**Laser-navigated pallet truck for small warehouses**

**Who and why**
- Small factories and warehouses order from our catalogue. They move floor pallets between fixed points and can't spare a driver.
- The product is a driverless low-lift pallet truck with two forks. It finds its way by laser, without wires in the floor.

**Load and pallets**
- 1500 kg, centred 600 mm from the fork heel.
- Open-base 1200 x 1000 pallets with openings 100 mm high. They are laid out for forks 1150 long, 150 wide and 685 over both.
- Carries the pallet at least 80 mm clear of the floor.
- Loads stand up to 1.7 m high, and navigation must see over them.

**Driving**
- At least 1.1 m/s laden on the level; short ramps of 3 %.
- Steps and floor joints of 5 mm.
- Turns within an outside radius of 1.4 m.
- Six hours on a charge. Customers have 48 V chargers, some with docks, some with a plug.

**Size and mass**
- At most 1.8 m long, 1.0 m wide and 2.2 m high.
- 240 kg with battery.

**Safety**
- Stops for people and obstacles, and at a touch.
- An emergency stop from full speed, laden, takes at most 1.5 m. An empty truck must not tip.
- Finger gaps at moving parts follow ISO 13854 (25 mm).

**Environment and service**
- Dry indoor concrete floors.
- Worn drive tyres are changed on site with hand tools.

**Making and cost**
- 200 a year, at a middle price.
- We are a sheet-metal, welding and machining shop. There is no budget for press tools or large moulds, and our deburring tumbler takes nothing longer than 300 mm.

# The design

**What the load asks**

The payload weighs 14.7 kN. With load frame and battery, the lift raises about 16 kN. The openings are 100 mm high, so lowered forks must lie well under that. I put their tops at 80 mm.

A counterbalanced truck would need no wheels under the load. But 1.8 m less 1150 mm of fork leaves a 650 mm body. Even with the front axle at the heel and all ballast at the far end, it needs 1500 x 600 / 650 = 1385 kg. So rollers go under the forks, and the truck takes open-base pallets only.

**One steered wheel**

Two fixed driven wheels steered by speed difference would turn the truck about their own axle, and drag the fork rollers sideways almost a metre behind it. One wheel that steers 90° each way puts the turning centre between the rollers. The nose then sweeps at most 1.27 m.

Sprung castors stand on either side of the wheel. They carry 380 N each on a level floor, which leaves the drive wheel about 1.5 kN empty and 2.4 kN laden. They give 6 mm upward. Shims above them come out as the drive tyre wears.

**Lifting heel and tip together**

One cylinder of 40 bore stands over the steering axis and pushes the load frame up 115 mm. A self-locking screw was the alternative. At 30 mm/s the lift needs 480 W of work, so at about 30 % efficiency the screw wants 1.6 kW. The 0.8 kW pump does the job, a check valve holds the load and a relief valve limits it. 18 kN on 1257 mm² is 143 bar; relief at 160 bar gives 20 kN.

Lift arms and upper links, both 201 mm long, keep the frame upright. The arms turn a torque tube, which pushes a rod in each fork. The rod swings a cradle with two rollers down to the floor.

As the lift begins, each cradle carries about 6.5 kN on a 134 mm arm, and the rod acts 32.5 mm from its pivot: 6.5 x 134 / 32.5 = 27 kN. A straight 24 mm S355 bar has about 70 MPa at its thread root, and about 118 MPa on the shoulder that bears on its eye. Over 676 mm from pin to pin it buckles at about 72 kN.

The two rollers share a rocking bogie, so both stay loaded over a step. They are 70 mm in diameter, the most that fits under the fork's top when the bogie rocks by 6°.

**The fork heel**

Each rod acts 70 mm inside its side plate, which makes a moment of 27 kN x 70 mm = 1.9 kN m. A box of 5 mm heel wall and heel beam takes it, with an 8 mm web over each fork where a window clears the rod's nut. I estimate 230 MPa at the worst place in S355, still to be tested.

**Traction, steering and brake**

The motor lies along the axle, because the cylinder occupies the space above the wheel. It gives 2.4 N m through a 24:1 reducer, 53 N m at the wheel after losses, and 150 N m at peak. Laden rolling at 1.5 % takes 261 N x 0.1 m = 26 N m. A 3 % ramp takes 78 N m, so ramps must be short.

The steering servo has a 40:1 head and drives an 18-tooth pinion on a 90-tooth gear. That gives 90°/s and 100 N m. Turning the laden tyre on the spot takes about 0.7 x 2400 N x 17.5 mm = 29 N m. The pinion runs in its own two bearings, so the servo's shaft carries only torque.

A full brake would tip the empty truck. Its rollers carry about 450 N, and they lift at 450 x 978 / 430 = 1.0 kN of braking. So the brake has two circuits. The first gives 3 N m x 24 / 0.1 m = 720 N. The second follows after 0.6 s and brings it to 1920 N.

**Seeing and being safe**

The navigation lidar stands in a hood above the tower. Its window is clear from 1945 to 1992 mm, above any load. Two corner scanners, a safety edge round the nose and an eye in each fork tip call the stops.

The load frame stands 26 mm from the base and tower. It swings on an arc and comes 0.3 mm closer at the top, which leaves 25.7 mm.

Three details keep this gap open. The two screws at the tower's foot are countersunk M4 and leave 25.5 mm to the lowered frame, where cap heads would leave 22. The charging socket sits 292 mm from the truck's middle and 27 mm from the tower's back corner; 11 mm further in, one of its screws would come within about 22 mm. The frame's front wall ends 80 mm above the floor, at least 28 mm from a castor's swinging wheel; if it reached down to 55 mm like the side plates' front corners, about 22 would remain.

**Made by laser, brake, lathe and jig**

At 200 a year, press tools don't pay. Forks, frame and chassis are laser-cut S355 and S235, folded where needed and welded. Pivots are reamed after welding. The seats of the slewing ring and pinion cartridge are milled in one set-up after welding, which holds the gears' 108 mm centre distance. Covers are 1.5 and 2 mm DC01. Long blanks are brushed, since they don't fit the tumbler. The lift linkage's pivot pins and shafts are 42CrMo4. Roller treads are moulded onto turned hubs, and the drive tyre is cured onto a turned rim.

Motors, reducers, bearings, castors, pump, battery, lidar, scanners and most of the controls are bought.

**Leads that move**

The drive's leads pass up the steering bore and twist over about 700 mm of free length. Battery and fork leads cross to the tower in hanging loops that take up the lift. The hose runs in an arch of 81 mm radius; its least is 75.

**Assembly and service**

The drive unit goes up under the seat plate, then pinion cartridge, servo, cylinder, tower and pump. The load frame comes on from behind and is pinned. Castors, electrics, hood, base cover, bumper and battery follow.

Six screws free the rim with its tyre, without opening the drive. With the heel pin and cradle pin out, rod, cradle and rollers drop from a fork as one.

**Check against the brief**

What the finger gaps and the emergency stop below still need isn't in the model yet, and holds up its release.

- Payload 1500 kg: to be tested. 18 kN against 16 leaves 2 kN for friction in the pivots, which may take most of it; frame strength is open too.
- Pallet fit: met, 20 mm free above the lowered forks.
- Floor clearance: met, 95 mm less a little sag.
- View over loads: met, from 1945 mm; a load 1.7 m high, raised by 95 mm, ends at 1795.
- Speed: met, 125 rpm on a 200 mm wheel is 1.3 m/s.
- Ramp: to be tested. 78 N m is under the peak but above the rated 53, so the motor can give it only briefly.
- 5 mm steps: missed from a standstill. Laden, the two rollers that meet a sharp step need about 0.6 x 7 kN = 4 kN of push, against 1.5 kN at the tyre. Crossing at a run is to be tested. No larger roller fits, so I ask the buyer: can steps on the truck's routes be bevelled? The empty drive wheel briefly keeps only about 230 N.
- Turning: met, 1.27 m.
- Six hours: to be tested; 2.9 kWh allows 480 W on average.
- Charging: met, by nose contacts and socket.
- Size: met, 1615 x 892 x 2000 mm.
- Mass: missed. I estimate 276 kg; the steel load frame and linkage cost the most. Lighter plate would weaken the heel, so I ask the buyer whether 276 kg will do.
- Detection of people, and stop at a touch: to be tested.
- Emergency stop: about 1.1 m by calculation, or 1.2 m without the help of rolling resistance; to be tested, as is tipping. Down a 3 % ramp these would become 1.4 and 1.7 m, so the controller must keep the laden truck to 1.0 m/s down the ramps marked in its map; this limit isn't in the model yet and has to be added before release. Without rolling resistance the stop from 1.0 m/s takes 0.6 s x 0.97 m/s + (0.93 m/s)² / (2 x 0.79 m/s²) = 1.1 m.
- Finger gaps: missed at the linkage openings, under the frame and under the base. The faces of frame, base and tower keep 25.7 mm. But at the top of the lift an upper link stops about 6 mm under the edge of its opening in the tower's back, and the grommet of the power leads passes that sheet at 23.7 mm. Under the lowered frame the steered brake passes the torque tube at about 7 mm, and the arch in the front wall stands 13 mm above the seat plate. Under the base the castors' wheels, when they swing toward the nose, pass the plates that carry the bumper at about 11 mm, or 8 with a castor pushed up and its shims out. Which of these places and of the other linkage openings in the tower's back and the frame's front wall a finger can reach, and how to cover or widen them, still has to be worked out.
- Tyre change: met, with the nose jacked up and bumper and base cover off.
- Price: not costed.

The I/O board's leads to the pump contactor, the lowering valve and the charge contactor each have plugs with a key of their own, at both ends. With plain plugs, pump and valve could be swapped, and would lower a load that should rise. The charge contactor, plugged in a lamp's place, would make the bare nose contacts live.

Two weak spots remain. Some of the board's other plugs are alike and can be swapped; this stays open until they too have keys of their own, or a check at switch-on that finds a swap. In hard bends the empty truck leans on its castors, so speed there is limited.

design.py (build123d, millimetres) builds the pieces and their assembly, and ends with product, the parts list, where each made piece names the folder of its shop programs. Its other words: bodies: what moves as one, the first standing still; joins: how the copies of a body hold; joints: a tree, each at 0 in the pose drawn; stops: copies that meet at the end of a range; loops: pins that close a linkage; couples: gears, screws, belts and cables; rolls: how it runs on the floor; springs: their two ends; cables: drawn only; order: each copy with the way it comes from, and how far; show: about six seconds of the product at work; along: threaded on before the wire is fixed; carries: the load of its use; yearly: how many are made in a year; spec: the ratings, loads, sizes and flows of such a product; drives: what moves each axis; tools: tool points with their payload; unit: two parts of one bought reducer or screw. Part 1 of 5:

FILE: design.py
"""Laser-guided low-lift pallet truck, 1500 kg. The nose points to +x, the fork heels lie at x = 0."""

import math
from functools import cache

from build123d import *


NOSE, WIDTH, HEIGHT = 465, 892, 2000
LIFT = 115
STEER = 90  # degrees to each side

# Forks
FORK_L, FORK_W, FORK_H, FORK_T, FORK_R = 1150, 150, 50, 5, 7.5
FORK_TOP, FORK_Y, FORK_END = 80, 267.5, 4
FORK_LOW = FORK_TOP - FORK_H
HALF = FORK_Y + FORK_W / 2  # half the width over the forks
TIP_W, TIP_TAPER, TIP_RAMP, TIP_RISE = 96, (20, 25), 65, 31  # the taper's length on the flat and round the bend
ROLLER_WINDOW = (-797, -672, 62, 84, 30)  # from, to, width at the ends and in the middle, length of the slants
EYE_WINDOW = (-649, -602, 88)
NUT_WINDOW = (-30, -2, 30)  # under the heel beam, where the rod nut's corners stand
TIP_SCREWS_X, TIP_SCREWS = -1060, (22, 40)
TIP_EYE, TIP_BRACKET_T = (-1092, 54), 4
STIFFENER_T, STIFFENER_X, STIFFENER_TOP, PIVOT_BOSS = 8, -690, 67, 17
CONDUIT, CONDUIT_X, CONDUIT_Y = (12, 1), -975, 55  # outside and wall

# Pivots of the lift, lowered, as (x, z)
CRANK, UPPER, CRADLE = Vector(33, 107), Vector(95, 795), Vector(-624, 29)
LEVER = Vector(193, 57)  # lift arms and upper links, from the load frame to the chassis
CRANK_THROW, CRADLE_THROW, CRADLE_ARM = Vector(28, -48), Vector(9, 32.5), Vector(-134, 6)
ARM_PIVOT, LINK_PIVOT, BOGIE = CRANK + LEVER, UPPER + LEVER, CRADLE + CRADLE_ARM
ROD_HEEL, ROD_TIP = CRANK + CRANK_THROW, CRADLE + CRADLE_THROW
RAM_FOOT, RAM_HEAD = Vector(220, 355), Vector(220, 640)

# Linkage
CRANK_SHAFT_D, UPPER_SHAFT_D, BIG_PIN, SMALL_PIN, PIN_RIM = 30, 25, 20, 16, 2.5
PLAY = 0.05  # taken off a pin that runs in a bush or slides into a reamed hole
PRESS, SEAT_FIT = 0.02, 0.01  # interference of a press fit, and of a small bearing's seat
BUSH_OD = {16: 18, 20: 23, 25: 28, 30: 34}
CIRCLIPS = {16: (15.2, 1), 20: (19, 1.2), 25: (23.9, 1.2), 30: (28.6, 1.5)}  # DIN 471: groove, thickness
TORQUE_TUBE_D, CRANK_RING, ARM_T, ARM_Y, LUG_T = 54, 35, 15, 186.5, 10
LINK_T, LINK_Y, LINK_W = 12, 137, 32
BUSH_L, CRANK_BUSH_L, CRADLE_BUSH_L = 20, 40, 30
# Thrust washers and shims: bore, outside, thickness. Each is picked at assembly, up to 1.5 thicker or thinner, to take up the weldments' scatter
WASHERS = {"Crank washer": (30, 46, 2.5), "Arm washer": (20, 34, 2.5), "Link washer": (16, 28, 2)}
SHIMS, END_PLAY = {"Crank shim": (30, 42, 2), "Upper shim": (25, 35, 2)}, 0.5
ROD_D, ROD_PITCH, ROD_THREAD_L, ROD_ENGAGED, ROD_STUD = 24, 1.5, 48, 26, (16, 20)  # the stud's thread and length
# Each eye holds two greased bushes, which share the rod's 27 kN at 34 MPa
EYE_R, EYE_W, EYE_NOSE, EYE_PLAY = 15, 45, 20, 0.5
EYE_L, EYE_NECK, EYE_FLANK, EYE_FLARE, HEEL_EYE_L = 95, 16, 30, (45, 60), 65  # the flank in degrees
NIPPLE_THREAD, NIPPLE_L = 6, 5.5
LUG_Y = EYE_W / 2 + EYE_PLAY + LUG_T / 2
CRADLE_TUBE_D, CRADLE_W, CRADLE_BOSS, CRADLE_GROOVE = 32, 123, 20, (18, 5)
CRADLE_ARM_T, CRADLE_ARM_Y, CRADLE_LUG_T, CRADLE_LUG_SPREAD = 12, 50.5, 15, 24
CRADLE_LUG_Y = EYE_W / 2 + EYE_PLAY + CRADLE_LUG_T / 2
BOGIE_T, BOGIE_Y, BOGIE_H, ROLLER_PITCH, BOGIE_ROCK = 8, 40, 32, 94, 6  # lowered, it rocks so many degrees each way: over a step of 10
ROLLER_D, ROLLER_W, ROLLER_HUB_D = 70, 70, 57
ROLL_PIN = (4, 32)

# Load frame
FRAME_BACK, FRAME_FRONT, FRAME_TOP, FRAME_LOW = -35, 143, 871, 55
WALL_LOW = 80  # the front wall ends here, a finger's width clear of the castors' swinging wheels
FINGER_GAP = 26  # to skirt, deck and tower: 25 remain over the whole lift, as ISO 13854 asks
SIDE_T, WALL_T, SHELF_T, HEEL_T, COVER_T = 10, 3, 4, 5, 1.5
INNER = HALF - SIDE_T
CHEEK_STEP, CHEEK_SLANT = 281, ((18, 281), (62, 863))
COVER_KNEE, COVER_RIDGE_X = 825, 76
LID_SCREW_X, COVER_SCREW_Y, COVER_SCREW_Z = 125, 220, 293
SHELF_Z, ARCH_Y, WALL_FLANGE_X = 314, 205, 80
SPINE_T, SPINE_Y, SPINE_X, SPINE_NOSE = 10, 22, 96, (600, 740)
BEAM_T, BEAM_TOP, LOAD_SENSOR_Z, LOAD_WINDOW_D = 5, 160, 55, 22
HEEL_X, HEEL_LOW = CRANK.X - CRANK_RING - 2 - HEEL_T, FORK_LOW + 5  # the heel wall stands clear behind the crank's rings
NUT_ROOM_D, RIVET_NUT_ROOM = 47, (20, 16)  # in its edges, round the rod nuts and the battery's rivet nuts
WEB_T, WEB_Z, WEB_L, WEB_TAB, WEB_TAB_Y = 8, 86, 126, (44, 3), 35  # the tab's width and length
SOCKET, SOCKET_D, SOCKET_PCD = (-292, 821), 40, 54
ISOLATOR = (292, SOCKET[1])  # in a cut-out like the socket's
FRAME_LEADS, FRAME_LEADS_D, SHELF_LEAD, SHELF_LEAD_D = ((-95, 740), (-60, 560)), 40, (110, -300), 20  # cable holes
SHELF_TIES = (-200, -90, 90, 200, 300)
BATTERY, BATTERY_X, BATTERY_FEET = (116, 440, 380), 34, (92, 472)

# Chassis
STEER_X = 220
SEAT_Z, SEAT_T, SEAT_X, SEAT_Y, SEAT_RECESS = 274, 15, (165, 334), 218, 2
SEAT_TOP = SEAT_Z + SEAT_T
CHEEK_T, CHEEK_Y, HANGER_T, HANGER_Y = 10, 171, 8, 201
RIB_T, RIB_X, RIB_TOP, RAM_LUG_LOW = 8, (171, 256), 348, 322
OUTRIGGER_T = 6
SHELL_FOOT_SCREWS, SHELL_FOOT_PROUD = [(y, 334) for y in (-110, 110)], 0.5  # the countersunk heads stand so far out of the shell, toward the load frame
CASTOR, CASTOR_D, CASTOR_H, CASTOR_TRAIL, CASTOR_PLATE, CASTOR_HOLES = (232, 246), 75, 100, 30, (100, 85), (80, 60)
CASTOR_SHIM_T, CASTOR_SHIMS = 1, 4  # one comes out for each millimetre that the drive tyre wears
CARRIER_T, POST_D, CASTOR_DROOP, CASTOR_BUMP = 10, 25, 2, 6
GUIDE_D, GUIDE_L, GUIDE_FLANGE, GUIDE_PCD, GUIDE_PIN_Z, GUIDE_PIN, GUIDE_BUSH_GAP = 42, 100, (70, 8), 56, 214, 6, 42
# Outside, wire, active coils, free length: 127 N/mm, and 380 N on a level floor. The drive wheel keeps 1.5 kN empty and 2.4 kN laden;
# the empty truck stands level up to 0.9 m/s2 sideways, and leans half a degree at 1.9
CASTOR_SPRING = (42, 7, 4.5, 63)

# Steering
MODULE, GEAR_TEETH, PINION_TEETH, BACKLASH = 2, 90, 18, 0.15
PINION_Y = -MODULE * (GEAR_TEETH + PINION_TEETH) / 2
SLEW_BORE, SLEW_OD, SLEW_H, SLEW_PCD = 80, 165, 22, (97, 148)
SLEW_Z = SEAT_Z + SEAT_RECESS - SLEW_H
YOKE_Z, YOKE_T, YOKE_R, YOKE_W, YOKE_LEG = 222, 10, 20, 156, 45
LEG_FACED, LEG_CLAMPS = 9, [(x, -72) for x in (-50, 50)]  # the leg's thickness between spindle and motor; holes that hold it while it is faced
GUSSET, GUSSET_T = (50, 44), 8
GEAR_Z, GEAR_FACE, GEAR_STEP, GEAR_BORE = YOKE_Z + YOKE_T, 16, 3, 60
YOKE_SCREWS = [(x, y) for x in (-62, 62) for y in (-38, 14)]
YOKE_DOWELS = [(x, -12) for x in (-68, 68)]
LOBE_R, LOBE_ANGLE, LOBE_W, STOP_R, STOP_D = 116, 18, 20, 108, 20
STEER_SWITCHES = [(x, 106) for x in (-20, 20)]  # they trip at 92 degrees; the post stops the yoke at 97
GUARD, GUARD_R, CUP_R, CUP_LEG, GUARD_OPEN = (2, 40), 95.5, 26.5, 14, 32  # strip, its middle radius round gear and pinion, degrees left open
SERVO_W, SERVO_PILOT, SERVO_PCD, SERVO_SHAFT, SERVO_SHAFT_L = 60, 50, 70, 14, 35  # the usual 60 servo flange
CARTRIDGE_D, CARTRIDGE_FLANGE_R, CARTRIDGE_FLANGE_T, PINION_BEARING, PINION_BEARINGS, PINION_Z = 48, 41, 8, (25, 42, 9), (254, 281), 234
SERVO_Z = SEAT_TOP + CARTRIDGE_FLANGE_T
ANGLE_RING, ANGLE_GAP = (72, 118, 5), 0.5  # the wheel's own angle encoder: bore, outside, thickness; its air gap
ANGLE_READER, ANGLE_READER_SCREWS = (30, 52, 86, 12), [(x, 79) for x in (-9, 9)]  # width, from, to, height
LEAD_WAY, LEAD_WAY_Z, LEAD_GUARD_T, LEAD_GUARD_Z, LEAD_GUARD_Y = 44, 180, 2, (212, 230), (-16, 55)

# Wheel drive, along the axle from the wheel's middle
WHEEL_D, WHEEL_W, RIM_D, RIM_FLANGE, HUB_D = 200, 70, 170, (136, 6), 164
HUB_BEARING, HUB_SHOULDER = (110, 140, 16), (-13, 6)
SEAL_LAND, SEAL_W = 115, 12  # shaft seal DIN 3760, in the bearings' bore
REDUCER_D, REDUCER_PCD, OUTPUT_PCD, CAP_PCD, REDUCER_RATIO = 90, 100, 48, 152, 24
OUTPUT_FACE, CAP_T = -45, 8
FLANGE_D, FLANGE_T, FLANGE_PCD = 150, 8, 134
STATOR_D, STATOR, ROTOR_BORE, HOUSING_D, HOUSING_END = 100, (65, 90), 40, 120, 111
MOTOR_BEARING, MOTOR_BEARINGS = (15, 32, 9), (28, 99)
WAVE_WASHER = (26.4, 31.6, 0.4, 1.6)  # bore, outside, sheet, working height: it holds the rotor against the housing
BRAKE_D, BRAKE_L, BRAKE_PCD, BRAKE_SHAFT, INPUT_SHAFT = 100, 34, 88, 14, 12
CABLE_GLAND = (20, 1.5, 7, 24)  # M20 x 1.5: thread, pitch, length, height
# Terminal box: x runs toward its gland and y toward the wheel. It leans forward from the top, so that the lead has room to bend
BOX, BOX_AT, BOX_FLAT, BOX_LEAN, BOX_LID_T = (66, 50, 35), 95, 54, 52, 2
BOX_WALL, BOX_END, BOX_FLOOR, BOX_R, BOX_GLAND_Z = 4, 8, 5, 8, 21
BOX_WINDOW, BOX_WINDOW_Y, BOX_WINDOW_DEEP = (26, 15, 5), -4.5, 24  # the phase leads come up through it
BOX_SCREWS, BOX_LID_SCREWS = [(x, -10) for x in (-19.5, 19.5)], (58, 42)
TERMINALS, TERMINALS_AT, TERMINAL_PITCH, TERMINAL_SCREWS = (50, 15, 8), (-2, 13), 12, 42
READER_SCREWS = [(x, -31) for x in (-11, 11)]
SPINDLE_END, SPINDLE_WEB, SPINDLE_FACE = HUB_SHOULDER[0] - HUB_BEARING[2], YOKE_LEG - FLANGE_T, YOKE_LEG + YOKE_T - LEG_FACED
WASHER_SEAT = MOTOR_BEARINGS[0] - WAVE_WASHER[3]
INPUT_KEY, BRAKE_KEY = (4, 16, 11), (5, 16, 122)  # width, length, middle

# Lift cylinder, from its foot pin
BORE, BARREL_D, RAM_D, BARREL_L, BARREL_FLOOR, PORT_Z = 40, 60, 30, 232, 40, 47
PISTON, GLAND_THREAD, GLAND_HEAD, G14 = (52, 84), 45, 12, 13.16
PUMP, PUMP_Z, PUMP_BLOCK, PUMP_SCREWS = (263, 95), 490, (90, 90, 60), 60

# Base
DECK_Z, DECK_T, SKIRT_T = 318, 4, 2
SKIRT_BACK, SKIRT_FRONT, SKIRT_Y, SKIRT_CORNER = FRAME_FRONT + FINGER_GAP, 384, 340, (255, 205)
SKIRT_SCREWS_Z = (84, 300)
EAR_X, EAR_Y, EAR_R = 260, 409, (25, 90)
# Under each ear, along the skirt's cut corner and in height: they bear a foot's 800 N
EAR_SCREWS, EAR_FLANGE = [(108, 297), (60, 297), (108, 262)], [(173, 280, 6), (146, 280, 6), (146, 250, 6), (96, 250, 6), (50, 286, 10), (14, 304)]
EAR_GUSSET_AT, EAR_GUSSET_L, EAR_PAD, EAR_PAD_T = 122, 72, (6, 181, 246), 5
SCANNER, SCANNER_W, SCANNER_Z, SCANNER_BRACKET_Z, SCANNER_BRACKET_T = (314, 362), 62, (178, 218, 288), 258, 3
SCANNER_SCREWS = [(x, 272) for x in (-16, 16)]
AIM = 3  # play in the slots that level a scanner: the bracket's for its pitch, the ear's for its roll
PLATE_Z, PLATE_T, RAIL, EDGE, EDGE_Z, BUMPER_END, BUMPER_R = 64, 4, (4, 25), (30, 28), 59, 182, 100
PLATE_SCREWS = ((398, 220), (364, 364), (322, 306))
EDGE_SCREWS = ((-250, 0, 250), 260)  # along the nose, and on each side
CHARGE, CHARGE_Z, CHARGE_SPACER_T, CHARGE_RAMP, CHARGE_SCREWS = (206, 70, 22), 112, 25, (34, 12), (168, 34)
STRIP, STRIP_SCREWS, STRIP_LEAD_Y = (134, 18, 4), (-55, 0, 55), -28

# Tower
TOWER_BACK, CREASE_X, TOWER_CORNER, FLARE = FRAME_FRONT + FINGER_GAP, 341, Vector(320, 220), 11.3
ROOF_Z, ROOF_T, SHELL_T, SHELL_LOW, SHELL_EDGE, TOWER_COVER_LOW = 1600, 4, 2, 322, 54, 333
COVER_CUT = [(100, 1610), (100, 1512), (61, 1487, 24), (61, 781, 14), (152, 741)]  # from the front corner, and height
COVER_SLOTS = [(72, z) for z in (488, 677, 1552)]
HOOK_AT, HOOK_T, HOOK_DROP = 135, 3, 2  # from the crease; the cover hangs on the cable bar
SCREEN, SCREEN_Z, SCREEN_X = (242, 167), 1472, 314
BEZEL_SCREWS, SCREEN_SCREWS = (340, 150), (268, 186)
LENS, LENS_AT, LENS_SCREWS = (40, 300, 8), (91, 1351), [(14, -131), (-13, 0), (14, 131)]
LIGHT_BOARD, LIGHT_BOARD_X, LIGHT_SCREWS, LIGHT_LEAD_Z = (18, 220), 4, (-104, 104), -84
GRILLE, GRILLE_RINGS, FAN_PITCH = (92, 1140), (12, 19.5, 27), 50
STOP_BUTTON, PANEL_HOLE = (92, 1042), 22.3
BUTTONS, BUTTON_SCREWS = [(95, 975 - 58.5 * k) for k in range(4)], ((14, 17), (-14, -17))
BEACON, BEACON_D, BEACON_H, BEACON_PCD = 245, 52, 62, 36
BEACON_FLUTES, BEACON_FLUTE_D, BEACON_FLUTE_Z = 24, 4, (18, 56)
MAST, MAST_T, MAST_Y, FOOT_T, FOOT_SCREW_Y, SLEEVE_D, SLEEVE_L = 40, 2, 170, 8, 34, 25, 49
MAST_X, MAST_Z = LINK_PIVOT.X, SEAT_TOP + FOOT_T
FOOT_SCREWS = [(0, -FOOT_SCREW_Y), (0, FOOT_SCREW_Y), (33, 0)]
PUMP_PLATE_T, SWITCH_PLATE_T, SWITCH_PLATE_Y, LIFT_SWITCHES = 5, 4, 158, [(200, 810), (200, 895)]  # they see an upper link in the last 7 mm of the stroke
CABLE_BAR, CABLE_BAR_Z, TIE_D, TIE_PITCH = (24, 3), 920, 6, 20

# Head
POST_T, POST_FRONT, POST_FLANGE, POST_SCREWS = 2, 41, 34, (36, 138)
POST_NOTCH = (120, 1650, 1685, 1741, 1783)
POST_SLOTS = [(33 + 10 * k, low, 1790) for k, low in enumerate((1691, 1684, 1684, 1693, 1702, 1712, 1722))]
POST_LEAD = (86, 56, 14)  # cable slot in the foot: middle, length, width
HOOD_Z, HOOD_TOP, HOOD_RUN, HOOD_T, HOOD_FLOOR_T = 1820, 1945, 99, 1.5, 3
HOOD_SLOTS, SLOT_W = [(12 + 12 * k, 1835, 1931 - 5.5 * k) for k in range(8)], 5
LIDAR_X, LIDAR_HOLE, LIDAR_D, LIDAR_Z, LIDAR_SHOULDER = 255, 140, 132, 1866, 1936
LEVEL_SPACER, LEVEL_SHIM = (6.4, 12, 30), (6, 12, 1)  # bore, outside, length; shims level the lidar
LEVEL_T, LEVEL_PCD, LIDAR_PCD, AERIALS = 12, 104, 76, [(215, -140), (215, 140)]

# Electronics plate. Each unit: middle (y, z); width, height and depth; sockets
PANEL, PANEL_Z, PANEL_T, PANEL_GAP, PANEL_SCREWS = (292, 450), 1160, 6, 10, (260, 434)
PANEL_X = TOWER_BACK + SHELL_T + PANEL_GAP + PANEL_T
UNITS = {
    "Navigation controller": ((-68, 1305), (150, 100, 50), 6),
    "Network switch": ((33, 1305), (44, 100, 60), 4),
    "Radio": ((84, 1305), (50, 100, 28), 4),
    "Precharge relay": ((128, 1305), (30, 56, 40), 3),
    "Safety relay": ((40, 1175), (72, 100, 62), 20),
    "Converter": ((112, 1175), (64, 100, 40), 11),
    "Brake relay": ((-59, 1100), (100, 26, 50), 4),
    "Traction drive": ((-100, 1012), (86, 120, 50), 8),
    "Steering drive": ((-18, 1012), (64, 120, 34), 7),
    "Pump contactor": ((38, 1068), (40, 56, 58), 3),
    "Main contactor": ((80, 1068), (40, 56, 58), 3),
    "Charge contactor": ((122, 1068), (40, 56, 58), 4),
    "Fuse block": ((48, 984), (58, 56, 32), 7),
    "Branch fuse block": ((112, 984), (58, 56, 32), 6),
}
UNIT_EAR, SOCKET_PITCH, SOCKET_H = 6, 16, 8
IO_BOARD, IO_AT, IO_SCREWS, IO_GAP, BOARD_T = (140, 100), (-73, 1175), (130, 90), 8, 1.6
IO_INPUTS, IO_OUTPUTS, IO_ENABLE = [(12 * k - 24, -34) for k in range(7)], [(12 * k - 60, 34) for k in range(11)], (-60, -12)

PITCH = {3: 0.5, 4: 0.7, 5: 0.8, 6: 1, 8: 1.25, 10: 1.5, 12: 1.75}
RIVET_HOLE = {3: 5, 5: 7, 6: 9, 8: 11}  # rivet nuts, for sheet that is too thin to tap
CLEAR = {3: 3.4, 4: 4.5, 5: 5.5, 6: 6.6, 8: 9, 10: 11, 12: 12.5}
COARSE = {4: 4.8, 5: 5.8}  # ISO 273 coarse, for holes that lie far apart in a printed piece
EDGE_BREAK = 0.3  # long metal blanks are brushed to this before they are bent, and the posts are tumbled; the break isn't drawn
SIDES = (-1, 1)
UP, DOWN, FORE, AFT, LEFT, RIGHT = (0, 0, 1), (0, 0, -1), (1, 0, 0), (-1, 0, 0), (0, 1, 0), (0, -1, 0)
ON = (Align.CENTER, Align.CENTER, Align.MIN)

# The tower's plan on the +y side
FLANK_WAY, FLANK_OUT = Vector(-1, 0).rotate(Axis.Z, -FLARE), Vector(0, 1).rotate(Axis.Z, -FLARE)
FLANK_L = (TOWER_BACK - TOWER_CORNER.X) / FLANK_WAY.X
FACET_WAY = (TOWER_CORNER - Vector(CREASE_X, 0)).normalized()
FACET_OUT = FACET_WAY.rotate(Axis.Z, -90)
# The skirt's cut corner on the +y side
CORNER_FROM, CORNER_TO = Vector(SKIRT_FRONT, SKIRT_CORNER[1]), Vector(SKIRT_CORNER[0], SKIRT_Y)
CORNER_WAY = (CORNER_TO - CORNER_FROM).normalized()
CORNER_OUT = CORNER_WAY.rotate(Axis.Z, -90)
# The push rod lies on the line from pin to pin
ROD_WAY = (ROD_HEEL - ROD_TIP).normalized()
ROD_BAR_L = round((ROD_HEEL - ROD_TIP).length) - EYE_L - HEEL_EYE_L + ROD_ENGAGED


def xy(point):
    return tuple(point)[:2]


def flank(along, inset=0, side=1):
    """A point of the tower's side, measured back from its front corner."""
    p = TOWER_CORNER + FLANK_WAY * along - FLANK_OUT * inset
    return (p.X, side * p.Y)


def flank_plane(side, inset=0):
    """The tower's side from outside: x runs back from the front corner (forward on the -y side), y is the height."""
    return Plane(flank(0, inset, side), x_dir=(side * FLANK_WAY.X, FLANK_WAY.Y, 0), z_dir=(FLANK_OUT.X, side * FLANK_OUT.Y, 0))


def facet_plane(side):
    """A front facet from outside: x runs from the crease toward +y, y is the height."""
    return Plane((CREASE_X, 0), x_dir=(side * FACET_WAY.X, FACET_WAY.Y, 0), z_dir=(FACET_OUT.X, side * FACET_OUT.Y, 0))


def corner_plane(side):
    """The skirt's cut corner from outside: x runs from its front edge toward +y, y is the height."""
    return Plane((CORNER_FROM.X, side * CORNER_FROM.Y), x_dir=(side * CORNER_WAY.X, CORNER_WAY.Y, 0), z_dir=(CORNER_OUT.X, side * CORNER_OUT.Y, 0))


def flank_to_back(inset, x):
    """How far along the side, at that inset, it reaches x."""
    return (x - flank(0, inset)[0]) / FLANK_WAY.X


def flank_to_front(inset, wall):
    """How far along the side, at that inset, it meets a front facet's inner face."""
    return ((Vector(CREASE_X, 0) - Vector(flank(0, inset))).dot(FACET_OUT) - wall) / FLANK_WAY.dot(FACET_OUT)


def mirrored(points):
    """An outline's +y half, closed by its mirror image."""
    return [*points, *[(x, -y, *r) for x, y, *r in points[::-1] if y]]


def circle_of(d, count, start=0):
    return [xy(Vector(d / 2, 0).rotate(Axis.Z, start + 360 * k / count)) for k in range(count)]


def corners(width, height, middle=(0, 0)):
    return [(middle[0] + a * width / 2, middle[1] + b * height / 2) for a in SIDES for b in SIDES]


def outline(points, ease=fillet):
    """A closed outline; a third number rounds or chamfers that corner."""
    with BuildSketch() as sketch:
        Polygon(*[p[:2] for p in points], align=None)
        for x, y, size in (p for p in points if len(p) > 2):
            ease(sketch.vertices().sort_by_distance((x, y, 0))[0], size)
    return sketch.sketch


def lever(a, radius_a, b, radius_b):
    """Two round ends and the straight flanks between them."""
    a, b = Vector(a), Vector(b)
    way, spread = (b - a).normalized(), math.degrees(math.acos((radius_a - radius_b) / (b - a).length))
    left, right = way.rotate(Axis.Z, spread), way.rotate(Axis.Z, -spread)
    with BuildSketch() as sketch:
        with BuildLine():
            ThreePointArc(a + left * radius_a, a - way * radius_a, a + right * radius_a)
            Line(a + right * radius_a, b + right * radius_b)
            ThreePointArc(b + right * radius_b, b + way * radius_b, b + left * radius_b)
            Line(b + left * radius_b, a + left * radius_a)
        make_face()
    return sketch.sketch


def strip(points, t, r=None):
    """The section of a folded sheet that lies to the left of a path, with the inner bend radius r."""
    r, path = r or t, [Vector(p) for p in points]
    lefts = [(b - a).normalized().rotate(Axis.Z, 90) for a, b in zip(path, path[1:])]
    near, far = [xy(path[0])], [xy(path[0] + lefts[0] * t)]
    for p, m, n in zip(path[1:], lefts, lefts[1:]):
        outside = m.cross(n).Z > 0
        near.append((*xy(p), r + t if outside else r))
        far.append((*xy(p + (m + n) * (t / (1 + m.dot(n)))), r if outside else r + t))
    return outline([*near, xy(path[-1]), xy(path[-1] + lefts[-1] * t), *far[::-1]])


def fold(plane, a, b, angle, t):
    """Bends the sheet that lies on the plane, left of the edge a to b, upward if the angle is positive.
    Returns the flange's plane: x runs from b to a, y away from the bend. The inner radius is t."""
    a, b, up = plane.from_local_coords(xy(a)), plane.from_local_coords(xy(b)), plane.z_dir
    along = (b - a).normalized()
    hinge = Axis(a + up * (2 * t if angle > 0 else -t), along * (-1 if angle > 0 else 1))
    revolve(Face(Wire.make_polygon([a, b, b + up * t, a + up * t])), hinge, abs(angle))
    turned = lambda v: v.rotate(Axis((0, 0, 0), hinge.direction), abs(angle))
    return Plane(hinge.position + turned(b - hinge.position), x_dir=-along, z_dir=turned(up))


def pad(plane, sketch, depth, mode=Mode.ADD):
    """Extrudes a sketch from a plane."""
    extrude(plane * sketch, depth, dir=plane.z_dir, mode=mode)


def turn(*profile, mode=Mode.ADD):
    """Revolves (radius, height) points about z; a third number is a chamfer."""
    revolve(Plane.XZ * outline(profile, chamfer), Axis.Z, mode=mode)


def holes(d, *points):
    """Round holes in the sketch."""
    with Locations(*[xy(p) for p in points]):
        Circle(d / 2, mode=Mode.SUBTRACT)


def drill(plane, d, depth, *points):
    """Holes that go into the plane from its outside."""
    with Locations(*[plane.location * Pos(*xy(p)) for p in points or [(0, 0)]]):
        Cylinder(d / 2, depth, align=(Align.CENTER, Align.CENTER, Align.MAX), mode=Mode.SUBTRACT)


def tap(plane, d, depth, *points):
    """Blind threads, drilled three pitches deeper."""
    drill(plane, d, depth, *points)
    drill(plane, d - PITCH[d], depth + 3 * PITCH[d], *points)


def countersink(plane, d, depth, *points):
    """Holes for ISO 10642 screws."""
    drill(plane, CLEAR[d], depth, *points)
    with Locations(*[plane.location * Pos(*xy(p)) for p in points]):
        Cone(d / 2, 1.12 * d, 0.62 * d, align=(Align.CENTER, Align.CENTER, Align.MAX), mode=Mode.SUBTRACT)


def slots(rows, side=1):
    """Upright vent slots from (place, bottom, top)."""
    with BuildSketch() as sketch:
        for along, low, high in rows:
            with Locations((side * along, (low + high) / 2)):
                SlotOverall(high - low, SLOT_W, rotation=90)
    return sketch.sketch


def block(x0, x1, y0, y1, z0, z1, mode=Mode.ADD):
    with Locations(((x0 + x1) / 2, (y0 + y1) / 2, (z0 + z1) / 2)):
        Box(x1 - x0, y1 - y0, z1 - z0, mode=mode)


def post(d, z0, z1, *points, mode=Mode.ADD):
    with Locations(*[(*xy(p), z0) for p in points or [(0, 0)]]):
        Cylinder(d / 2, z1 - z0, align=ON, mode=mode)


def level(z):
    return Plane.XY.offset(z)


def under(z):
    """A face that looks down, with x as it is and y reversed."""
    return Plane((0, 0, z), x_dir=FORE, z_dir=DOWN)


def flipped(points):
    return [(x, -y) for x, y in points]


def wall(point, way):
    return Plane(point, z_dir=way)


# ---------------------------------------------------------------- forks and load frame

TIP_POINTS = corners(*TIP_SCREWS, (TIP_SCREWS_X, 0))
BATTERY_POINTS = corners(*BATTERY_FEET, (BATTERY_X, 0))
SOCKET_POINTS = [(y + dy, z + dz) for y, z in (SOCKET, ISOLATOR) for dy, dz in circle_of(SOCKET_PCD, 4)]
LID_POINTS = [(LID_SCREW_X, s * COVER_SCREW_Y) for s in SIDES]
LIP_POINTS = [(s * COVER_SCREW_Y, COVER_SCREW_Z) for s in SIDES]
COVER_SLOPE = math.degrees(math.atan2(FRAME_TOP + COVER_T - COVER_KNEE, COVER_RIDGE_X - FRAME_BACK))


@cache
def make_fork():
    start, half, flat = TIP_TAPER[0] - FORK_L, FORK_W / 2, FORK_W / 2 - FORK_T - FORK_R
    full, reach = start + TIP_TAPER[1], 2 * FORK_R + 1
    with BuildPart() as fork:
        pad(Plane.YZ.offset(start), strip([(half, 0), (half, FORK_TOP), (-half, FORK_TOP), (-half, 0)], FORK_T, FORK_R), FORK_END - start)
        with BuildSketch(Plane.XZ):
            add(outline([(start, FORK_LOW + TIP_RISE), (full, FORK_LOW + TIP_RISE), (full + TIP_RAMP, FORK_LOW), (FORK_END, FORK_LOW), (FORK_END, FORK_TOP + 1), (start, FORK_TOP + 1)]))
            with Locations(CRADLE):
                Circle(PIVOT_BOSS)
            holes(BIG_PIN, CRADLE)
        extrude(amount=FORK_W, both=True, mode=Mode.INTERSECT)
        for s in SIDES:  # the blank's slanted edge runs on round the bend, so that the tip widens to the full width without a shoulder
            hinge = Vector(start, s * flat, FORK_TOP - FORK_T - FORK_R)
            edge = Face.make_rect(reach, 2 * reach, Plane(hinge + Vector(0, s * reach / 2), x_dir=LEFT, z_dir=FORE))
            add(Solid.extrude_linear_with_rotation(edge, hinge, (TIP_TAPER[1], 0, 0), -90 * s), mode=Mode.SUBTRACT)
        pad(level(FORK_TOP - FORK_T), outline(mirrored([(start, flat), (-FORK_L, TIP_W / 2, 8)])), FORK_T)
        x0, x1, ends, middle, slant = ROLLER_WINDOW
        with BuildSketch(level(FORK_TOP)):
            add(outline(mirrored([(x1, ends / 2), (x1 - slant, middle / 2), (x0 + slant, middle / 2), (x0, ends / 2)])))
            for x0, x1, width in (EYE_WINDOW, NUT_WINDOW):
                with Locations(((x0 + x1) / 2, 0)):
                    RectangleRounded(x1 - x0, width, 4)
        extrude(amount=FORK_T, dir=DOWN, mode=Mode.SUBTRACT)
        countersink(level(FORK_TOP), 4, FORK_T, *TIP_POINTS)
    return fork.part


@cache
def make_fork_stiffener():
    with BuildPart() as bar:
        with BuildSketch():
            add(outline([(STIFFENER_X, STIFFENER_TOP - 14), (STIFFENER_X + 40, FORK_LOW), (FORK_END, FORK_LOW), (FORK_END, STIFFENER_TOP), (STIFFENER_X, STIFFENER_TOP)]))
            with Locations(CRADLE):
                Circle(PIVOT_BOSS)
            holes(BIG_PIN, CRADLE)
        extrude(amount=STIFFENER_T)
        drill(wall((CRADLE.X, CRADLE.Y - PIVOT_BOSS, STIFFENER_T / 2), RIGHT), 4, PIVOT_BOSS)  # for the cradle pin's set screw
    return bar.part


@cache
def make_conduit():
    """Leads a tip eye's cable past the rollers and the cradle."""
    outside, t = CONDUIT
    with BuildPart() as tube:
        post(outside, 0, FORK_END - CONDUIT_X)
        post(outside - 2 * t, 0, FORK_END - CONDUIT_X, mode=Mode.SUBTRACT)
    return tube.part


@cache
def make_tip_bracket():
    top, (x0, eye_z), x1, t = FORK_TOP - FORK_T, TIP_EYE, TIP_SCREWS_X + 20, TIP_BRACKET_T
    with BuildPart() as bracket:
        pad(Plane.XZ.offset(-28), strip([(x1, top), (x0, top), (x0, eye_z - 15)], t), 56)
        drill(level(top), 4, t, *TIP_POINTS)
        drill(wall((x0, 0, eye_z), AFT), 18.5, t)
    return bracket.part


@cache
def make_side_plate():
    with BuildPart() as plate:
        with BuildSketch():
            add(outline([(FORK_END, FORK_LOW), (67, FORK_LOW), (122, FRAME_LOW), (FRAME_FRONT, FRAME_LOW), (FRAME_FRONT, FRAME_TOP), (COVER_RIDGE_X + 3, FRAME_TOP),
                         CHEEK_SLANT[1], CHEEK_SLANT[0], (FRAME_BACK, CHEEK_STEP), (FRAME_BACK, FORK_TOP), (FORK_END, FORK_TOP)]))
            holes(CRANK_SHAFT_D, CRANK)
            holes(UPPER_SHAFT_D, UPPER)
        extrude(amount=SIDE_T)
    return plate.part


@cache
def make_front_wall():
    low, high = SPINE_NOSE
    with BuildPart() as plate:
        pad(Plane.XZ.offset(-INNER), strip([(FRAME_FRONT, WALL_LOW), (FRAME_FRONT, FRAME_TOP), (WALL_FLANGE_X, FRAME_TOP)], WALL_T), 2 * INNER)
        with BuildSketch(Plane.YZ.offset(FRAME_FRONT)):
            add(outline([(-ARCH_Y, 0), (ARCH_Y, 0), (ARCH_Y, SHELF_Z - 12, 40), (-ARCH_Y, SHELF_Z - 12, 40)]))  # room for the drive unit
            with Locations((0, (low + high) / 2)):
                Rectangle(2 * SPINE_Y + SPINE_T + 0.5, high - low + 1)
            with Locations(*[(s * LINK_Y, UPPER.Y) for s in SIDES]):
                RectangleRounded(LINK_T + 8, 80, 5)
            with Locations(*FRAME_LEADS):
                Circle(FRAME_LEADS_D / 2)
            with Locations(SOCKET, ISOLATOR):
                Circle(SOCKET_D / 2 + 0.5)
            with Locations(*SOCKET_POINTS):
                Circle(CLEAR[4] / 2)
            with Locations(*[(y + s * TIE_PITCH / 2, z + FRAME_LEADS_D - 8) for y, z in FRAME_LEADS for s in SIDES]):  # for cable ties
                Circle(TIE_D / 2)
        extrude(amount=WALL_T, dir=AFT, mode=Mode.SUBTRACT)
        drill(level(FRAME_TOP), RIVET_HOLE[5], WALL_T, *LID_POINTS)
    return plate.part


@cache
def make_shelf():
    back = FRAME_BACK + COVER_T
    with BuildPart() as shelf:
        pad(Plane.XZ.offset(-INNER), strip([(FRAME_FRONT - WALL_T, SHELF_Z), (back, SHELF_Z), (back, CHEEK_STEP + 1)], SHELF_T), 2 * INNER)
        drill(level(SHELF_Z), RIVET_HOLE[8], SHELF_T, *BATTERY_POINTS)
        drill(level(SHELF_Z), SHELF_LEAD_D, SHELF_T, SHELF_LEAD)
        drill(level(SHELF_Z), TIE_D, SHELF_T, *[(SHELF_LEAD[0] + s * TIE_PITCH / 2, y) for y in SHELF_TIES for s in SIDES])
        drill(Plane.YZ.offset(back + SHELF_T), RIVET_HOLE[5], SHELF_T, *LIP_POINTS)
    return shelf.part


def heel_outline(top):
    """Stands on both forks, and reaches down between them round their bends."""
    gap = FORK_Y - FORK_W / 2
    return outline([(y, z, *r) for z, y, *r in mirrored([(HEEL_LOW, gap), (FORK_TOP, gap, FORK_R + FORK_T), (FORK_TOP, INNER), (top, INNER)])])


@cache
def make_heel_wall():
    top, (wide, deep) = SHELF_Z - SHELF_T, RIVET_NUT_ROOM
    with BuildPart() as plate:
        with BuildSketch():
            add(heel_outline(top))
            holes(18.5, (0, LOAD_SENSOR_Z))
            holes(NUT_ROOM_D, *[(s * FORK_Y, ROD_HEEL.Y) for s in SIDES])
            with Locations(*[(s * BATTERY_FEET[1] / 2, top) for s in SIDES]):
                RectangleRounded(wide, 2 * deep, 4, mode=Mode.SUBTRACT)
            with Locations(*[(s * FORK_Y + k * WEB_TAB_Y, WEB_Z + WEB_T / 2) for s in SIDES for k in SIDES]):
                Rectangle(WEB_TAB[0] + 0.5, WEB_T + 0.5, mode=Mode.SUBTRACT)
        extrude(amount=HEEL_T)
    return plate.part


@cache
def make_heel_beam():
    """Makes a box with the heel wall and the forks. Each rod's 27 kN acts 70 mm inside its side plate, and bends this box."""
    back = Plane.YZ.offset(FRAME_BACK)
    with BuildPart() as beam:
        pad(Plane.XZ.offset(-INNER), strip([(HEEL_X, BEAM_TOP), (FRAME_BACK, BEAM_TOP), (FRAME_BACK, HEEL_LOW)], BEAM_T, FORK_R), 2 * INNER)
        pad(back, heel_outline(BEAM_TOP), HEEL_X - FRAME_BACK, Mode.INTERSECT)
        drill(back.offset(BEAM_T), LOAD_WINDOW_D, BEAM_T, (0, LOAD_SENSOR_Z))  # the load sensor looks through it
    return beam.part


@cache
def make_heel_web():
    """Bridges the nut's window in a fork. It is welded into the heel beam; the welds on its tabs fill their slots in the heel wall."""
    back, (wide, long) = FRAME_BACK + BEAM_T, WEB_TAB
    with BuildPart() as web:
        with BuildSketch():
            with Locations(((back + HEEL_X) / 2, 0)):
                Rectangle(HEEL_X - back, WEB_L)
            with Locations(*[(HEEL_X + long / 2, s * WEB_TAB_Y) for s in SIDES]):
                Rectangle(long, wide)
        extrude(amount=WEB_T)
    return web.part


@cache
def make_spine():
    face, (low, high), top = FRAME_FRONT - WALL_T, SPINE_NOSE, FRAME_TOP - WALL_T
    with BuildPart() as spine:
        with BuildSketch():
            add(outline([(SPINE_X, SHELF_Z), (face, SHELF_Z), (face, low), (FRAME_FRONT + 8, low), (RAM_HEAD.X + 26, RAM_HEAD.Y - 24, 20), (RAM_HEAD.X + 26, RAM_HEAD.Y + 30, 20),
                         (FRAME_FRONT + 8, high), (face, high), (face, top - 8), (face - 8, top), (WALL_FLANGE_X, top), (UPPER.X - 26, UPPER.Y + 20, 15), (UPPER.X - 26, UPPER.Y - 20, 15), (SPINE_X, high - 10, 15)]))
            holes(SMALL_PIN, RAM_HEAD)
            holes(UPPER_SHAFT_D + 1, UPPER)
        extrude(amount=SPINE_T)
    return spine.part


@cache
def make_battery_cover():
    t, low, flat = COVER_T, CHEEK_STEP + 1, HALF - 2 * COVER_T
    setback = lambda angle: 2 * t * math.tan(math.radians(angle / 2))
    knee = COVER_KNEE - setback(90 - COVER_SLOPE)
    slope_l = (COVER_RIDGE_X - FRAME_BACK) / math.cos(math.radians(COVER_SLOPE)) - setback(90 - COVER_SLOPE) - setback(COVER_SLOPE)
    (x0, z0), (x1, z1) = CHEEK_SLANT
    beneath = lambda x: COVER_KNEE + (x - FRAME_BACK) * math.tan(math.radians(COVER_SLOPE)) - t - 0.5
    wing = [(FRAME_BACK + 2 * t, low), (x0 - 1, low), (x1 - 1, beneath(x1 - 1)), (FRAME_BACK + 2 * t, beneath(FRAME_BACK + 2 * t))]
    back = Plane.YZ.offset(FRAME_BACK)
    with BuildPart() as cover:
        pad(back, outline([(-flat, low), (flat, low), (flat, knee), (-flat, knee)]), t)
        for s, edge in ((1, [(flat, low), (flat, knee)]), (-1, [(-flat, knee), (-flat, low)])):
            plane = fold(back, *edge, 90, t)
            pad(plane, outline([xy(plane.to_local_coords(Vector(x, s * HALF, z))) for x, z in wing]), t)
        slope = fold(back, (flat, knee), (-flat, knee), 90 - COVER_SLOPE, t)
        over = HALF - flat
        pad(slope, outline([(0, 0), (2 * flat, 0), (2 * flat + over, over), (2 * flat + over, slope_l), (-over, slope_l), (-over, over)]), t)
        lid = fold(slope, (2 * flat + over, slope_l), (-over, slope_l), COVER_SLOPE, t)
        lid_l = FRAME_FRONT - COVER_RIDGE_X - setback(COVER_SLOPE)
        pad(lid, outline([(0, 0), (2 * HALF, 0), (2 * HALF, lid_l), (0, lid_l)]), t)
        drill(level(FRAME_TOP + t), CLEAR[5], t, *LID_POINTS)
        drill(back.offset(t), CLEAR[5], t, *LIP_POINTS)
    return cover.part


# ---------------------------------------------------------------- lift linkage


def groove(d, start, way=1):
    """A DIN 471 groove that begins at start."""
    core, thick = CIRCLIPS[d]
    end = start + way * (thick + 0.1)
    turn((core / 2, start), (d, start), (d, end), (core / 2, end), mode=Mode.SUBTRACT)


def headed_pin(d, grip):
    r = (d - PLAY) / 2
    with BuildPart() as pin:
        turn((0, 3), (d / 2 + PIN_RIM, 3, 0.5), (d / 2 + PIN_RIM, 0), (r, 0), (r, -grip - 4, 0.8), (0, -grip - 4))
        groove(d, -grip, -1)
    return pin.part


# Each pin's diameter, and its length from the head to the circlip
PINS = {
    "Arm pin": (BIG_PIN, HANGER_Y + HANGER_T / 2 - CHEEK_Y + CHEEK_T / 2 + 0.4),
    "Link pin": (SMALL_PIN, MAST_Y + SLEEVE_L / 2 - LINK_Y + LINK_T / 2 + 0.4),
    "Cylinder pin": (SMALL_PIN, 2 * SPINE_Y + SPINE_T + 0.4),
    "Heel pin": (BIG_PIN, 2 * LUG_Y + LUG_T + 0.4),
    "Tip pin": (BIG_PIN, 2 * CRADLE_LUG_Y + CRADLE_LUG_T + 0.4),
    "Bogie pin": (SMALL_PIN, 2 * CRADLE_ARM_Y + CRADLE_ARM_T + 0.4),
}


@cache
def make_pin(name):
    return headed_pin(*PINS[name])


CLIP_Y = HALF + SHIMS["Crank shim"][2] + 0.2


def cross_shaft(d):
    end = CLIP_Y + 3.8
    with BuildPart() as shaft:
        turn((0, -end), ((d - PLAY) / 2, -end, 1), ((d - PLAY) / 2, end, 1), (0, end))
        for s in SIDES:
            groove(d, s * CLIP_Y, s)
            drill(wall((0, 0, s * end), (0, 0, s)), d - 10, 12)
    return shaft.part


@cache
def make_crank_shaft():
    return cross_shaft(CRANK_SHAFT_D)


@cache
def make_upper_shaft():
    return cross_shaft(UPPER_SHAFT_D)


STIFFENER_Y = FORK_W / 2 - FORK_T - STIFFENER_T / 2


@cache
def make_cradle_pin():
    """A set screw stands in each groove; with both out, the pin is pushed through."""
    r, h, (core, width) = (BIG_PIN - PRESS) / 2, FORK_W / 2, CRADLE_GROOVE
    with BuildPart() as pin:
        turn((0, -h), (r, -h, 0.5), (r, h, 0.5), (0, h))
        for s in SIDES:
            near, far = s * (STIFFENER_Y - width / 2), s * (STIFFENER_Y + width / 2)
            turn((core / 2, near), (BIG_PIN, near), (BIG_PIN, far), (core / 2, far), mode=Mode.SUBTRACT)
    return pin.part


@cache
def make_roller_axle():
    r, h = (BIG_PIN - PRESS) / 2, BOGIE_Y + BOGIE_T / 2
    with BuildPart() as axle:
        turn((0, -h), (r, -h, 0.5), (r, h, 0.5), (0, h))
        drill(Plane.XZ.offset(BIG_PIN), ROLL_PIN[0], 2 * BIG_PIN, *[(0, s * BOGIE_Y) for s in SIDES])
    return axle.part


TORQUE_TUBE_L, TORQUE_TUBE_BORE = 2 * (INNER - WASHERS["Crank washer"][2] - END_PLAY), 33


@cache
def make_torque_tube():
    """Arms and lugs ring it, and are welded all round on both faces with a throat of 5."""
    r, seat, bore, h = TORQUE_TUBE_D / 2, BUSH_OD[CRANK_SHAFT_D] / 2, TORQUE_TUBE_BORE / 2, TORQUE_TUBE_L / 2
    floor = h - CRANK_BUSH_L - 2
    with BuildPart() as tube:
        turn((seat, -h, 0.5), (r, -h, 0.5), (r, h, 0.5), (seat, h, 0.5), (seat, floor), (bore, floor - 0.3), (bore, 0.3 - floor), (seat, -floor))
    return tube.part


@cache
def make_cradle_tube():
    """The gap between each lug and its arm is filled with weld all round; the arms' outer faces have a throat of 3."""
    r, seat, h = CRADLE_TUBE_D / 2, BUSH_OD[BIG_PIN] / 2, CRADLE_W / 2
    with BuildPart() as tube:
        turn((seat, -h, 0.5), (r, -h, 0.5), (r, h, 0.5), (seat, h, 0.5))
    return tube.part


@cache
def make_lift_arm():
    with BuildPart() as arm:
        with BuildSketch():
            add(lever((0, 0), CRANK_RING, (LEVER.length, 0), 22))
            holes(TORQUE_TUBE_D + 0.2, (0, 0))
            holes(BUSH_OD[BIG_PIN], (LEVER.length, 0))
        extrude(amount=ARM_T)
    return arm.part


@cache
def make_crank_lug():
    throw = CRANK_THROW.length
    with BuildPart() as lug:
        with BuildSketch():
            Circle(CRANK_RING)
            add(lever((0, 0), CRANK_RING - 6, (throw, 0), 18))  # slim enough to pass the fork's end
            holes(TORQUE_TUBE_D + 0.2, (0, 0))
            holes(BIG_PIN, (throw, 0))
        extrude(amount=LUG_T)
    return lug.part


@cache
def make_upper_link():
    with BuildPart() as link:
        with BuildSketch():
            add(lever((0, 0), LINK_W / 2 + 6, (LEVER.length, 0), LINK_W / 2))
            holes(BUSH_OD[UPPER_SHAFT_D], (0, 0))
            holes(BUSH_OD[SMALL_PIN], (LEVER.length, 0))
        extrude(amount=LINK_T)
    return link.part

@cache
def make_rod_eye():
    """Its x runs along the rod. The flat neck passes over the cradle's tube, and the nose under the fork's top."""
    crown = Vector(0, EYE_R).rotate(Axis.Z, -EYE_FLANK)
    slope, neck, boss = math.tan(math.radians(EYE_FLANK)), EYE_NECK / 2, ROD_D / 2
    nose, throat = crown.Y - (EYE_NOSE - crown.X) * slope, crown.X + (crown.Y - neck) / slope
    peak = EYE_R / math.cos(math.radians(EYE_FLANK))
    with BuildPart() as eye:
        with BuildSketch():
            add(outline(mirrored([(EYE_L, boss), (EYE_FLARE[1], boss), (EYE_FLARE[0], neck, 10), (throat, neck, 10), (0, peak, EYE_R), (-EYE_NOSE, nose)])))
            holes(BUSH_OD[BIG_PIN], (0, 0))
        extrude(amount=EYE_W / 2, both=True)
        drill(wall((-EYE_NOSE, 0, 0), AFT), NIPPLE_THREAD, EYE_NOSE)
        d, length = ROD_STUD
        drill(wall((EYE_L, 0, 0), FORE), d, length + 2)
        drill(wall((EYE_L, 0, 0), FORE), d - ROD_PITCH, length + 2 + 3 * ROD_PITCH)
    return eye.part


@cache
def make_push_rod():
    """The stud is screwed home with threadlocker, and the shoulder takes the thrust. The other thread sets the fork level."""
    (d, length), r, relief = ROD_STUD, ROD_D / 2, ROD_STUD[0] / 2 - 1.1
    with BuildPart() as rod:
        turn((0, -length), (d / 2, -length, 1), (d / 2, -3.5), (relief, -3.5), (relief, 0), (r, 0, 0.3), (r, ROD_BAR_L, 1), (0, ROD_BAR_L))
    return rod.part


@cache
def make_heel_eye():
    with BuildPart() as eye:
        with BuildSketch():
            add(outline(mirrored([(EYE_NOSE, EYE_R), (-HEEL_EYE_L, EYE_R)])))
            holes(BUSH_OD[BIG_PIN], (0, 0))
        extrude(amount=EYE_W / 2, both=True)
        drill(wall((EYE_NOSE, 0, 0), FORE), NIPPLE_THREAD, EYE_NOSE)
        drill(wall((-HEEL_EYE_L, 0, 0), AFT), ROD_D, ROD_ENGAGED + 6)
        drill(wall((-HEEL_EYE_L, 0, 0), AFT), ROD_D - ROD_PITCH, ROD_ENGAGED + 6 + 3 * ROD_PITCH)
    return eye.part


@cache
def make_cradle_arm():
    with BuildPart() as arm:
        with BuildSketch():
            add(lever((0, 0), CRADLE_BOSS, CRADLE_ARM, BOGIE_H / 2))
            holes(CRADLE_TUBE_D + 0.2, (0, 0))
            holes(SMALL_PIN, CRADLE_ARM)
        extrude(amount=CRADLE_ARM_T)
    return arm.part


@cache
def make_cradle_lug():
    """The rod pushes toward the tip, so the metal lies on that side of the pin."""
    shoulder = CRADLE_THROW.rotate(Axis.Z, CRADLE_LUG_SPREAD)
    with BuildPart() as lug:
        with BuildSketch():
            add(lever((0, 0), CRADLE_BOSS, CRADLE_THROW, EYE_R))
            add(lever((0, 0), CRADLE_BOSS, shoulder, EYE_R))
            add(lever(CRADLE_THROW, EYE_R, shoulder, EYE_R))
            holes(CRADLE_TUBE_D + 0.2, (0, 0))
            holes(BIG_PIN, CRADLE_THROW)
        extrude(amount=CRADLE_LUG_T)
    return lug.part


@cache
def make_bogie_plate():
    axles = [(s * ROLLER_PITCH / 2, 0) for s in SIDES]
    with BuildPart() as plate:
        with BuildSketch():
            RectangleRounded(ROLLER_PITCH + BOGIE_H + 2, BOGIE_H, 12)
            holes(BIG_PIN, *axles)
            holes(BUSH_OD[SMALL_PIN], (0, 0))
        extrude(amount=BOGIE_T)
        drill(Plane.XZ.offset(BOGIE_H / 2), ROLL_PIN[0], BOGIE_H, *[(x, BOGIE_T / 2) for x, _ in axles])
    return plate.part


@cache
def make_roller_hub():
    h, seat = ROLLER_W / 2, (47 - SEAT_FIT) / 2  # for two 6204 bearings
    with BuildPart() as hub:
        turn((seat, -h, 0.5), (ROLLER_HUB_D / 2, -h), (ROLLER_HUB_D / 2, h), (seat, h, 0.5), (seat, h - 14), (21, h - 14), (21, 14 - h), (seat, 14 - h))
    return hub.part


def tyre(d, bore, width, edge):
    with BuildPart() as tread:
        turn((bore / 2, -width / 2), (d / 2, -width / 2, edge), (d / 2, width / 2, edge), (bore / 2, width / 2))
    return tread.part


@cache
def make_roller_tyre():
    return tyre(ROLLER_D, ROLLER_HUB_D, ROLLER_W, 2)


# ---------------------------------------------------------------- lift cylinder

GLAND_LOW = PISTON[1] + LIFT
O_RING_Z, WIPER = GLAND_LOW + 4, (40, 5)  # an open H8 seat for a steel-cased wiper
PISTON_SEAL_Z, GUIDE_RING_Z = PISTON[0] + 4, PISTON[0] + 17


@cache
def make_barrel():
    mouth, r = BARREL_L - 20, BARREL_D / 2
    with BuildPart() as barrel:
        turn((0, -16), (RAM_D / 2, -16, 1), (RAM_D / 2, 26), (r, 26, 2), (r, BARREL_L, 1), (GLAND_THREAD / 2, BARREL_L), (GLAND_THREAD / 2, mouth + 5), (GLAND_THREAD / 2 + 0.5, mouth + 5),
             (GLAND_THREAD / 2 + 0.5, mouth), (BORE / 2, mouth, 1), (BORE / 2, BARREL_FLOOR), (0, BARREL_FLOOR))
        drill(wall((0, RAM_D / 2, 0), LEFT), SMALL_PIN, RAM_D)
        drill(wall((r, 0, PORT_Z), FORE), G14, 12)  # oil port G1/4
        drill(wall((r, 0, GLAND_LOW - 4), FORE), 2.5, 12)  # breather of the dry side
    return barrel.part


@cache
def make_piston_rod():
    r, p, top = (RAM_D - PLAY) / 2, BORE / 2 - 0.2, (RAM_HEAD - RAM_FOOT).length
    with BuildPart() as rod:
        turn((0, BARREL_FLOOR), (10, BARREL_FLOOR, 0.5), (10, PISTON[0]), (p, PISTON[0], 0.8), (p, PISTON[1], 0.5), (r, PISTON[1]), (r, top + 16, 1.5), (0, top + 16))
        for core, z, width in ((30, PISTON_SEAL_Z, 8), (37, GUIDE_RING_Z, 10)):
            turn((core / 2, z), (BORE, z), (BORE, z + width), (core / 2, z + width), mode=Mode.SUBTRACT)
        drill(wall((0, RAM_D / 2, top), LEFT), SMALL_PIN, RAM_D)
    return rod.part


@cache
def make_gland():
    pilot, top, thread = (BORE - PLAY) / 2, BARREL_L + GLAND_HEAD, GLAND_THREAD / 2
    with BuildPart() as gland:
        turn((RAM_D / 2, GLAND_LOW, 0.5), (pilot, GLAND_LOW, 0.8), (pilot, BARREL_L - 16), (thread, BARREL_L - 16, 1), (thread, BARREL_L - 3), (thread - 1.2, BARREL_L - 3), (thread - 1.2, BARREL_L),
             (BARREL_D / 2, BARREL_L), (BARREL_D / 2, top, 1), (WIPER[0] / 2, top, 0.5), (WIPER[0] / 2, top - WIPER[1]), (RAM_D / 2, top - WIPER[1]))
        turn((18, O_RING_Z), (BORE, O_RING_Z), (BORE, O_RING_Z + 3.4), (18, O_RING_Z + 3.4), mode=Mode.SUBTRACT)
        drill(level(top), 4, 6, *circle_of((WIPER[0] + BARREL_D) / 2, 2, 90))  # for a pin spanner
    return gland.part


# ---------------------------------------------------------------- chassis and castors

about_steering = lambda points: [(STEER_X + x, y) for x, y in points]
SLEW_POINTS = about_steering(circle_of(SLEW_PCD[1], 8, 22.5))
SERVO_POINTS = about_steering([(x, PINION_Y + y) for x, y in circle_of(SERVO_PCD, 4, 45)])
FOOT_POINTS = [(MAST_X + x, s * MAST_Y + y) for s in SIDES for x, y in FOOT_SCREWS]
GUIDE_POINTS = [(CASTOR[0] + x, s * (CASTOR[1] + y)) for s in SIDES for x, y in circle_of(GUIDE_PCD, 4, 45)]
SKIRT_POINTS = [(s * CHEEK_Y, z) for s in SIDES for z in SKIRT_SCREWS_Z]
DECK_LOW, SKIRT_LOW = DECK_Z - DECK_T, PLATE_Z + PLATE_T
GUIDE_Z, CARRIER_Z = SEAT_Z - GUIDE_L, CASTOR_H + CASTOR_SHIMS * CASTOR_SHIM_T
CARRIER_TOP, CASTOR_TRAVEL = CARRIER_Z + CARRIER_T, CASTOR_DROOP + CASTOR_BUMP + 2  # the slot runs on past the bump stop
POST_L = SEAT_Z - CASTOR_BUMP - CARRIER_TOP
POST_SLOT_Z = GUIDE_PIN_Z + CASTOR_DROOP - CASTOR_TRAVEL / 2 - CARRIER_Z


@cache
def make_seat_plate():
    (back, front), ear = SEAT_X, GUIDE_FLANGE[0] / 2 + 2
    with BuildPart() as seat:
        with BuildSketch():
            add(outline(mirrored([(front, SEAT_Y, 8), (CASTOR[0] + ear, SEAT_Y, 8), (CASTOR[0] + ear, CASTOR[1] + ear, 12), (CASTOR[0] - ear, CASTOR[1] + ear, 12), (CASTOR[0] - ear, SEAT_Y, 12), (back, CHEEK_Y + 10, 12)])))
            with Locations((STEER_X, 0)):
                Circle(GUARD_R + 3.5)
            holes(SLEW_PCD[1] - 16, (STEER_X, 0))
            holes(CARTRIDGE_D, (STEER_X, PINION_Y))
            holes(STOP_D + 0.2, (STEER_X, STOP_R))
            holes(CLEAR[6], *SLEW_POINTS)
            holes(5, *SERVO_POINTS)
            holes(4, *about_steering(ANGLE_READER_SCREWS))
            holes(6, *GUIDE_POINTS)
            holes(10, *FOOT_POINTS)
            holes(12, *about_steering(STEER_SWITCHES))
        extrude(amount=SEAT_T)
        post(SLEW_OD + PLAY, 0, SEAT_RECESS, (STEER_X, 0), mode=Mode.SUBTRACT)  # pilot of the slewing ring; its floor is measured from the top face, where the angle reader stands
    return seat.part


@cache
def make_cheek():
    front, horn = SKIRT_FRONT - SKIRT_T, SEAT_X[1] + 0.5
    with BuildPart() as cheek:
        with BuildSketch():
            add(outline([(SEAT_X[0] + 10, SEAT_Z), (ARM_PIVOT.X - 26, ARM_PIVOT.Y - 24, 20), (300, ARM_PIVOT.Y - 30, 20), (312, PLATE_Z), (front, PLATE_Z), (front, DECK_LOW), (horn + 10, DECK_LOW), (horn, SEAT_TOP), (horn, SEAT_Z)]))
            with Locations((312, 208)):
                RectangleRounded(76, 72, 20, mode=Mode.SUBTRACT)
            holes(BIG_PIN, ARM_PIVOT)
        extrude(amount=CHEEK_T)
        tap(Plane.YZ.offset(front), 5, 12, *[(z, CHEEK_T / 2) for z in SKIRT_SCREWS_Z])
    return cheek.part


@cache
def make_pivot_hanger():
    with BuildPart() as hanger:
        with BuildSketch():
            add(outline([(ARM_PIVOT.X - 36, SEAT_Z), (ARM_PIVOT.X - 22, ARM_PIVOT.Y - 22, 18), (ARM_PIVOT.X + 22, ARM_PIVOT.Y - 22, 18), (ARM_PIVOT.X + 36, SEAT_Z)]))
            holes(BIG_PIN, ARM_PIVOT)
        extrude(amount=HANGER_T)
    return hanger.part


@cache
def make_outrigger():
    (x0, y0), (x1, y1), (x2, y2) = PLATE_SCREWS
    inner = CHEEK_Y - CHEEK_T / 2 - 6
    with BuildPart() as plate:
        with BuildSketch():
            add(outline([(308, inner, 4), (x0 + 13, inner, 8), (x0 + 13, y0 + 10, 12), (x1 + 12, y1 + 13, 10), (x1 - 14, y1 + 13, 10), (308, y2 + 8, 8)]))
            with Locations((356, 256)):
                SlotOverall(110, 40, rotation=90, mode=Mode.SUBTRACT)
            holes(6, *PLATE_SCREWS)
        extrude(amount=OUTRIGGER_T)
    return plate.part


def rib(screws):
    end = CHEEK_Y + CHEEK_T / 2
    with BuildPart() as plate:
        with BuildSketch():
            add(outline([(-end, SEAT_TOP), (end, SEAT_TOP), (end, SEAT_TOP + 14), (end - 50, RIB_TOP), (50 - end, RIB_TOP), (-end, SEAT_TOP + 14)]))
            if screws:
                holes(4, *screws)
        extrude(amount=RIB_T)
    return plate.part


@cache
def make_rear_rib():
    return rib(SHELL_FOOT_SCREWS)


@cache
def make_front_rib():
    return rib([])
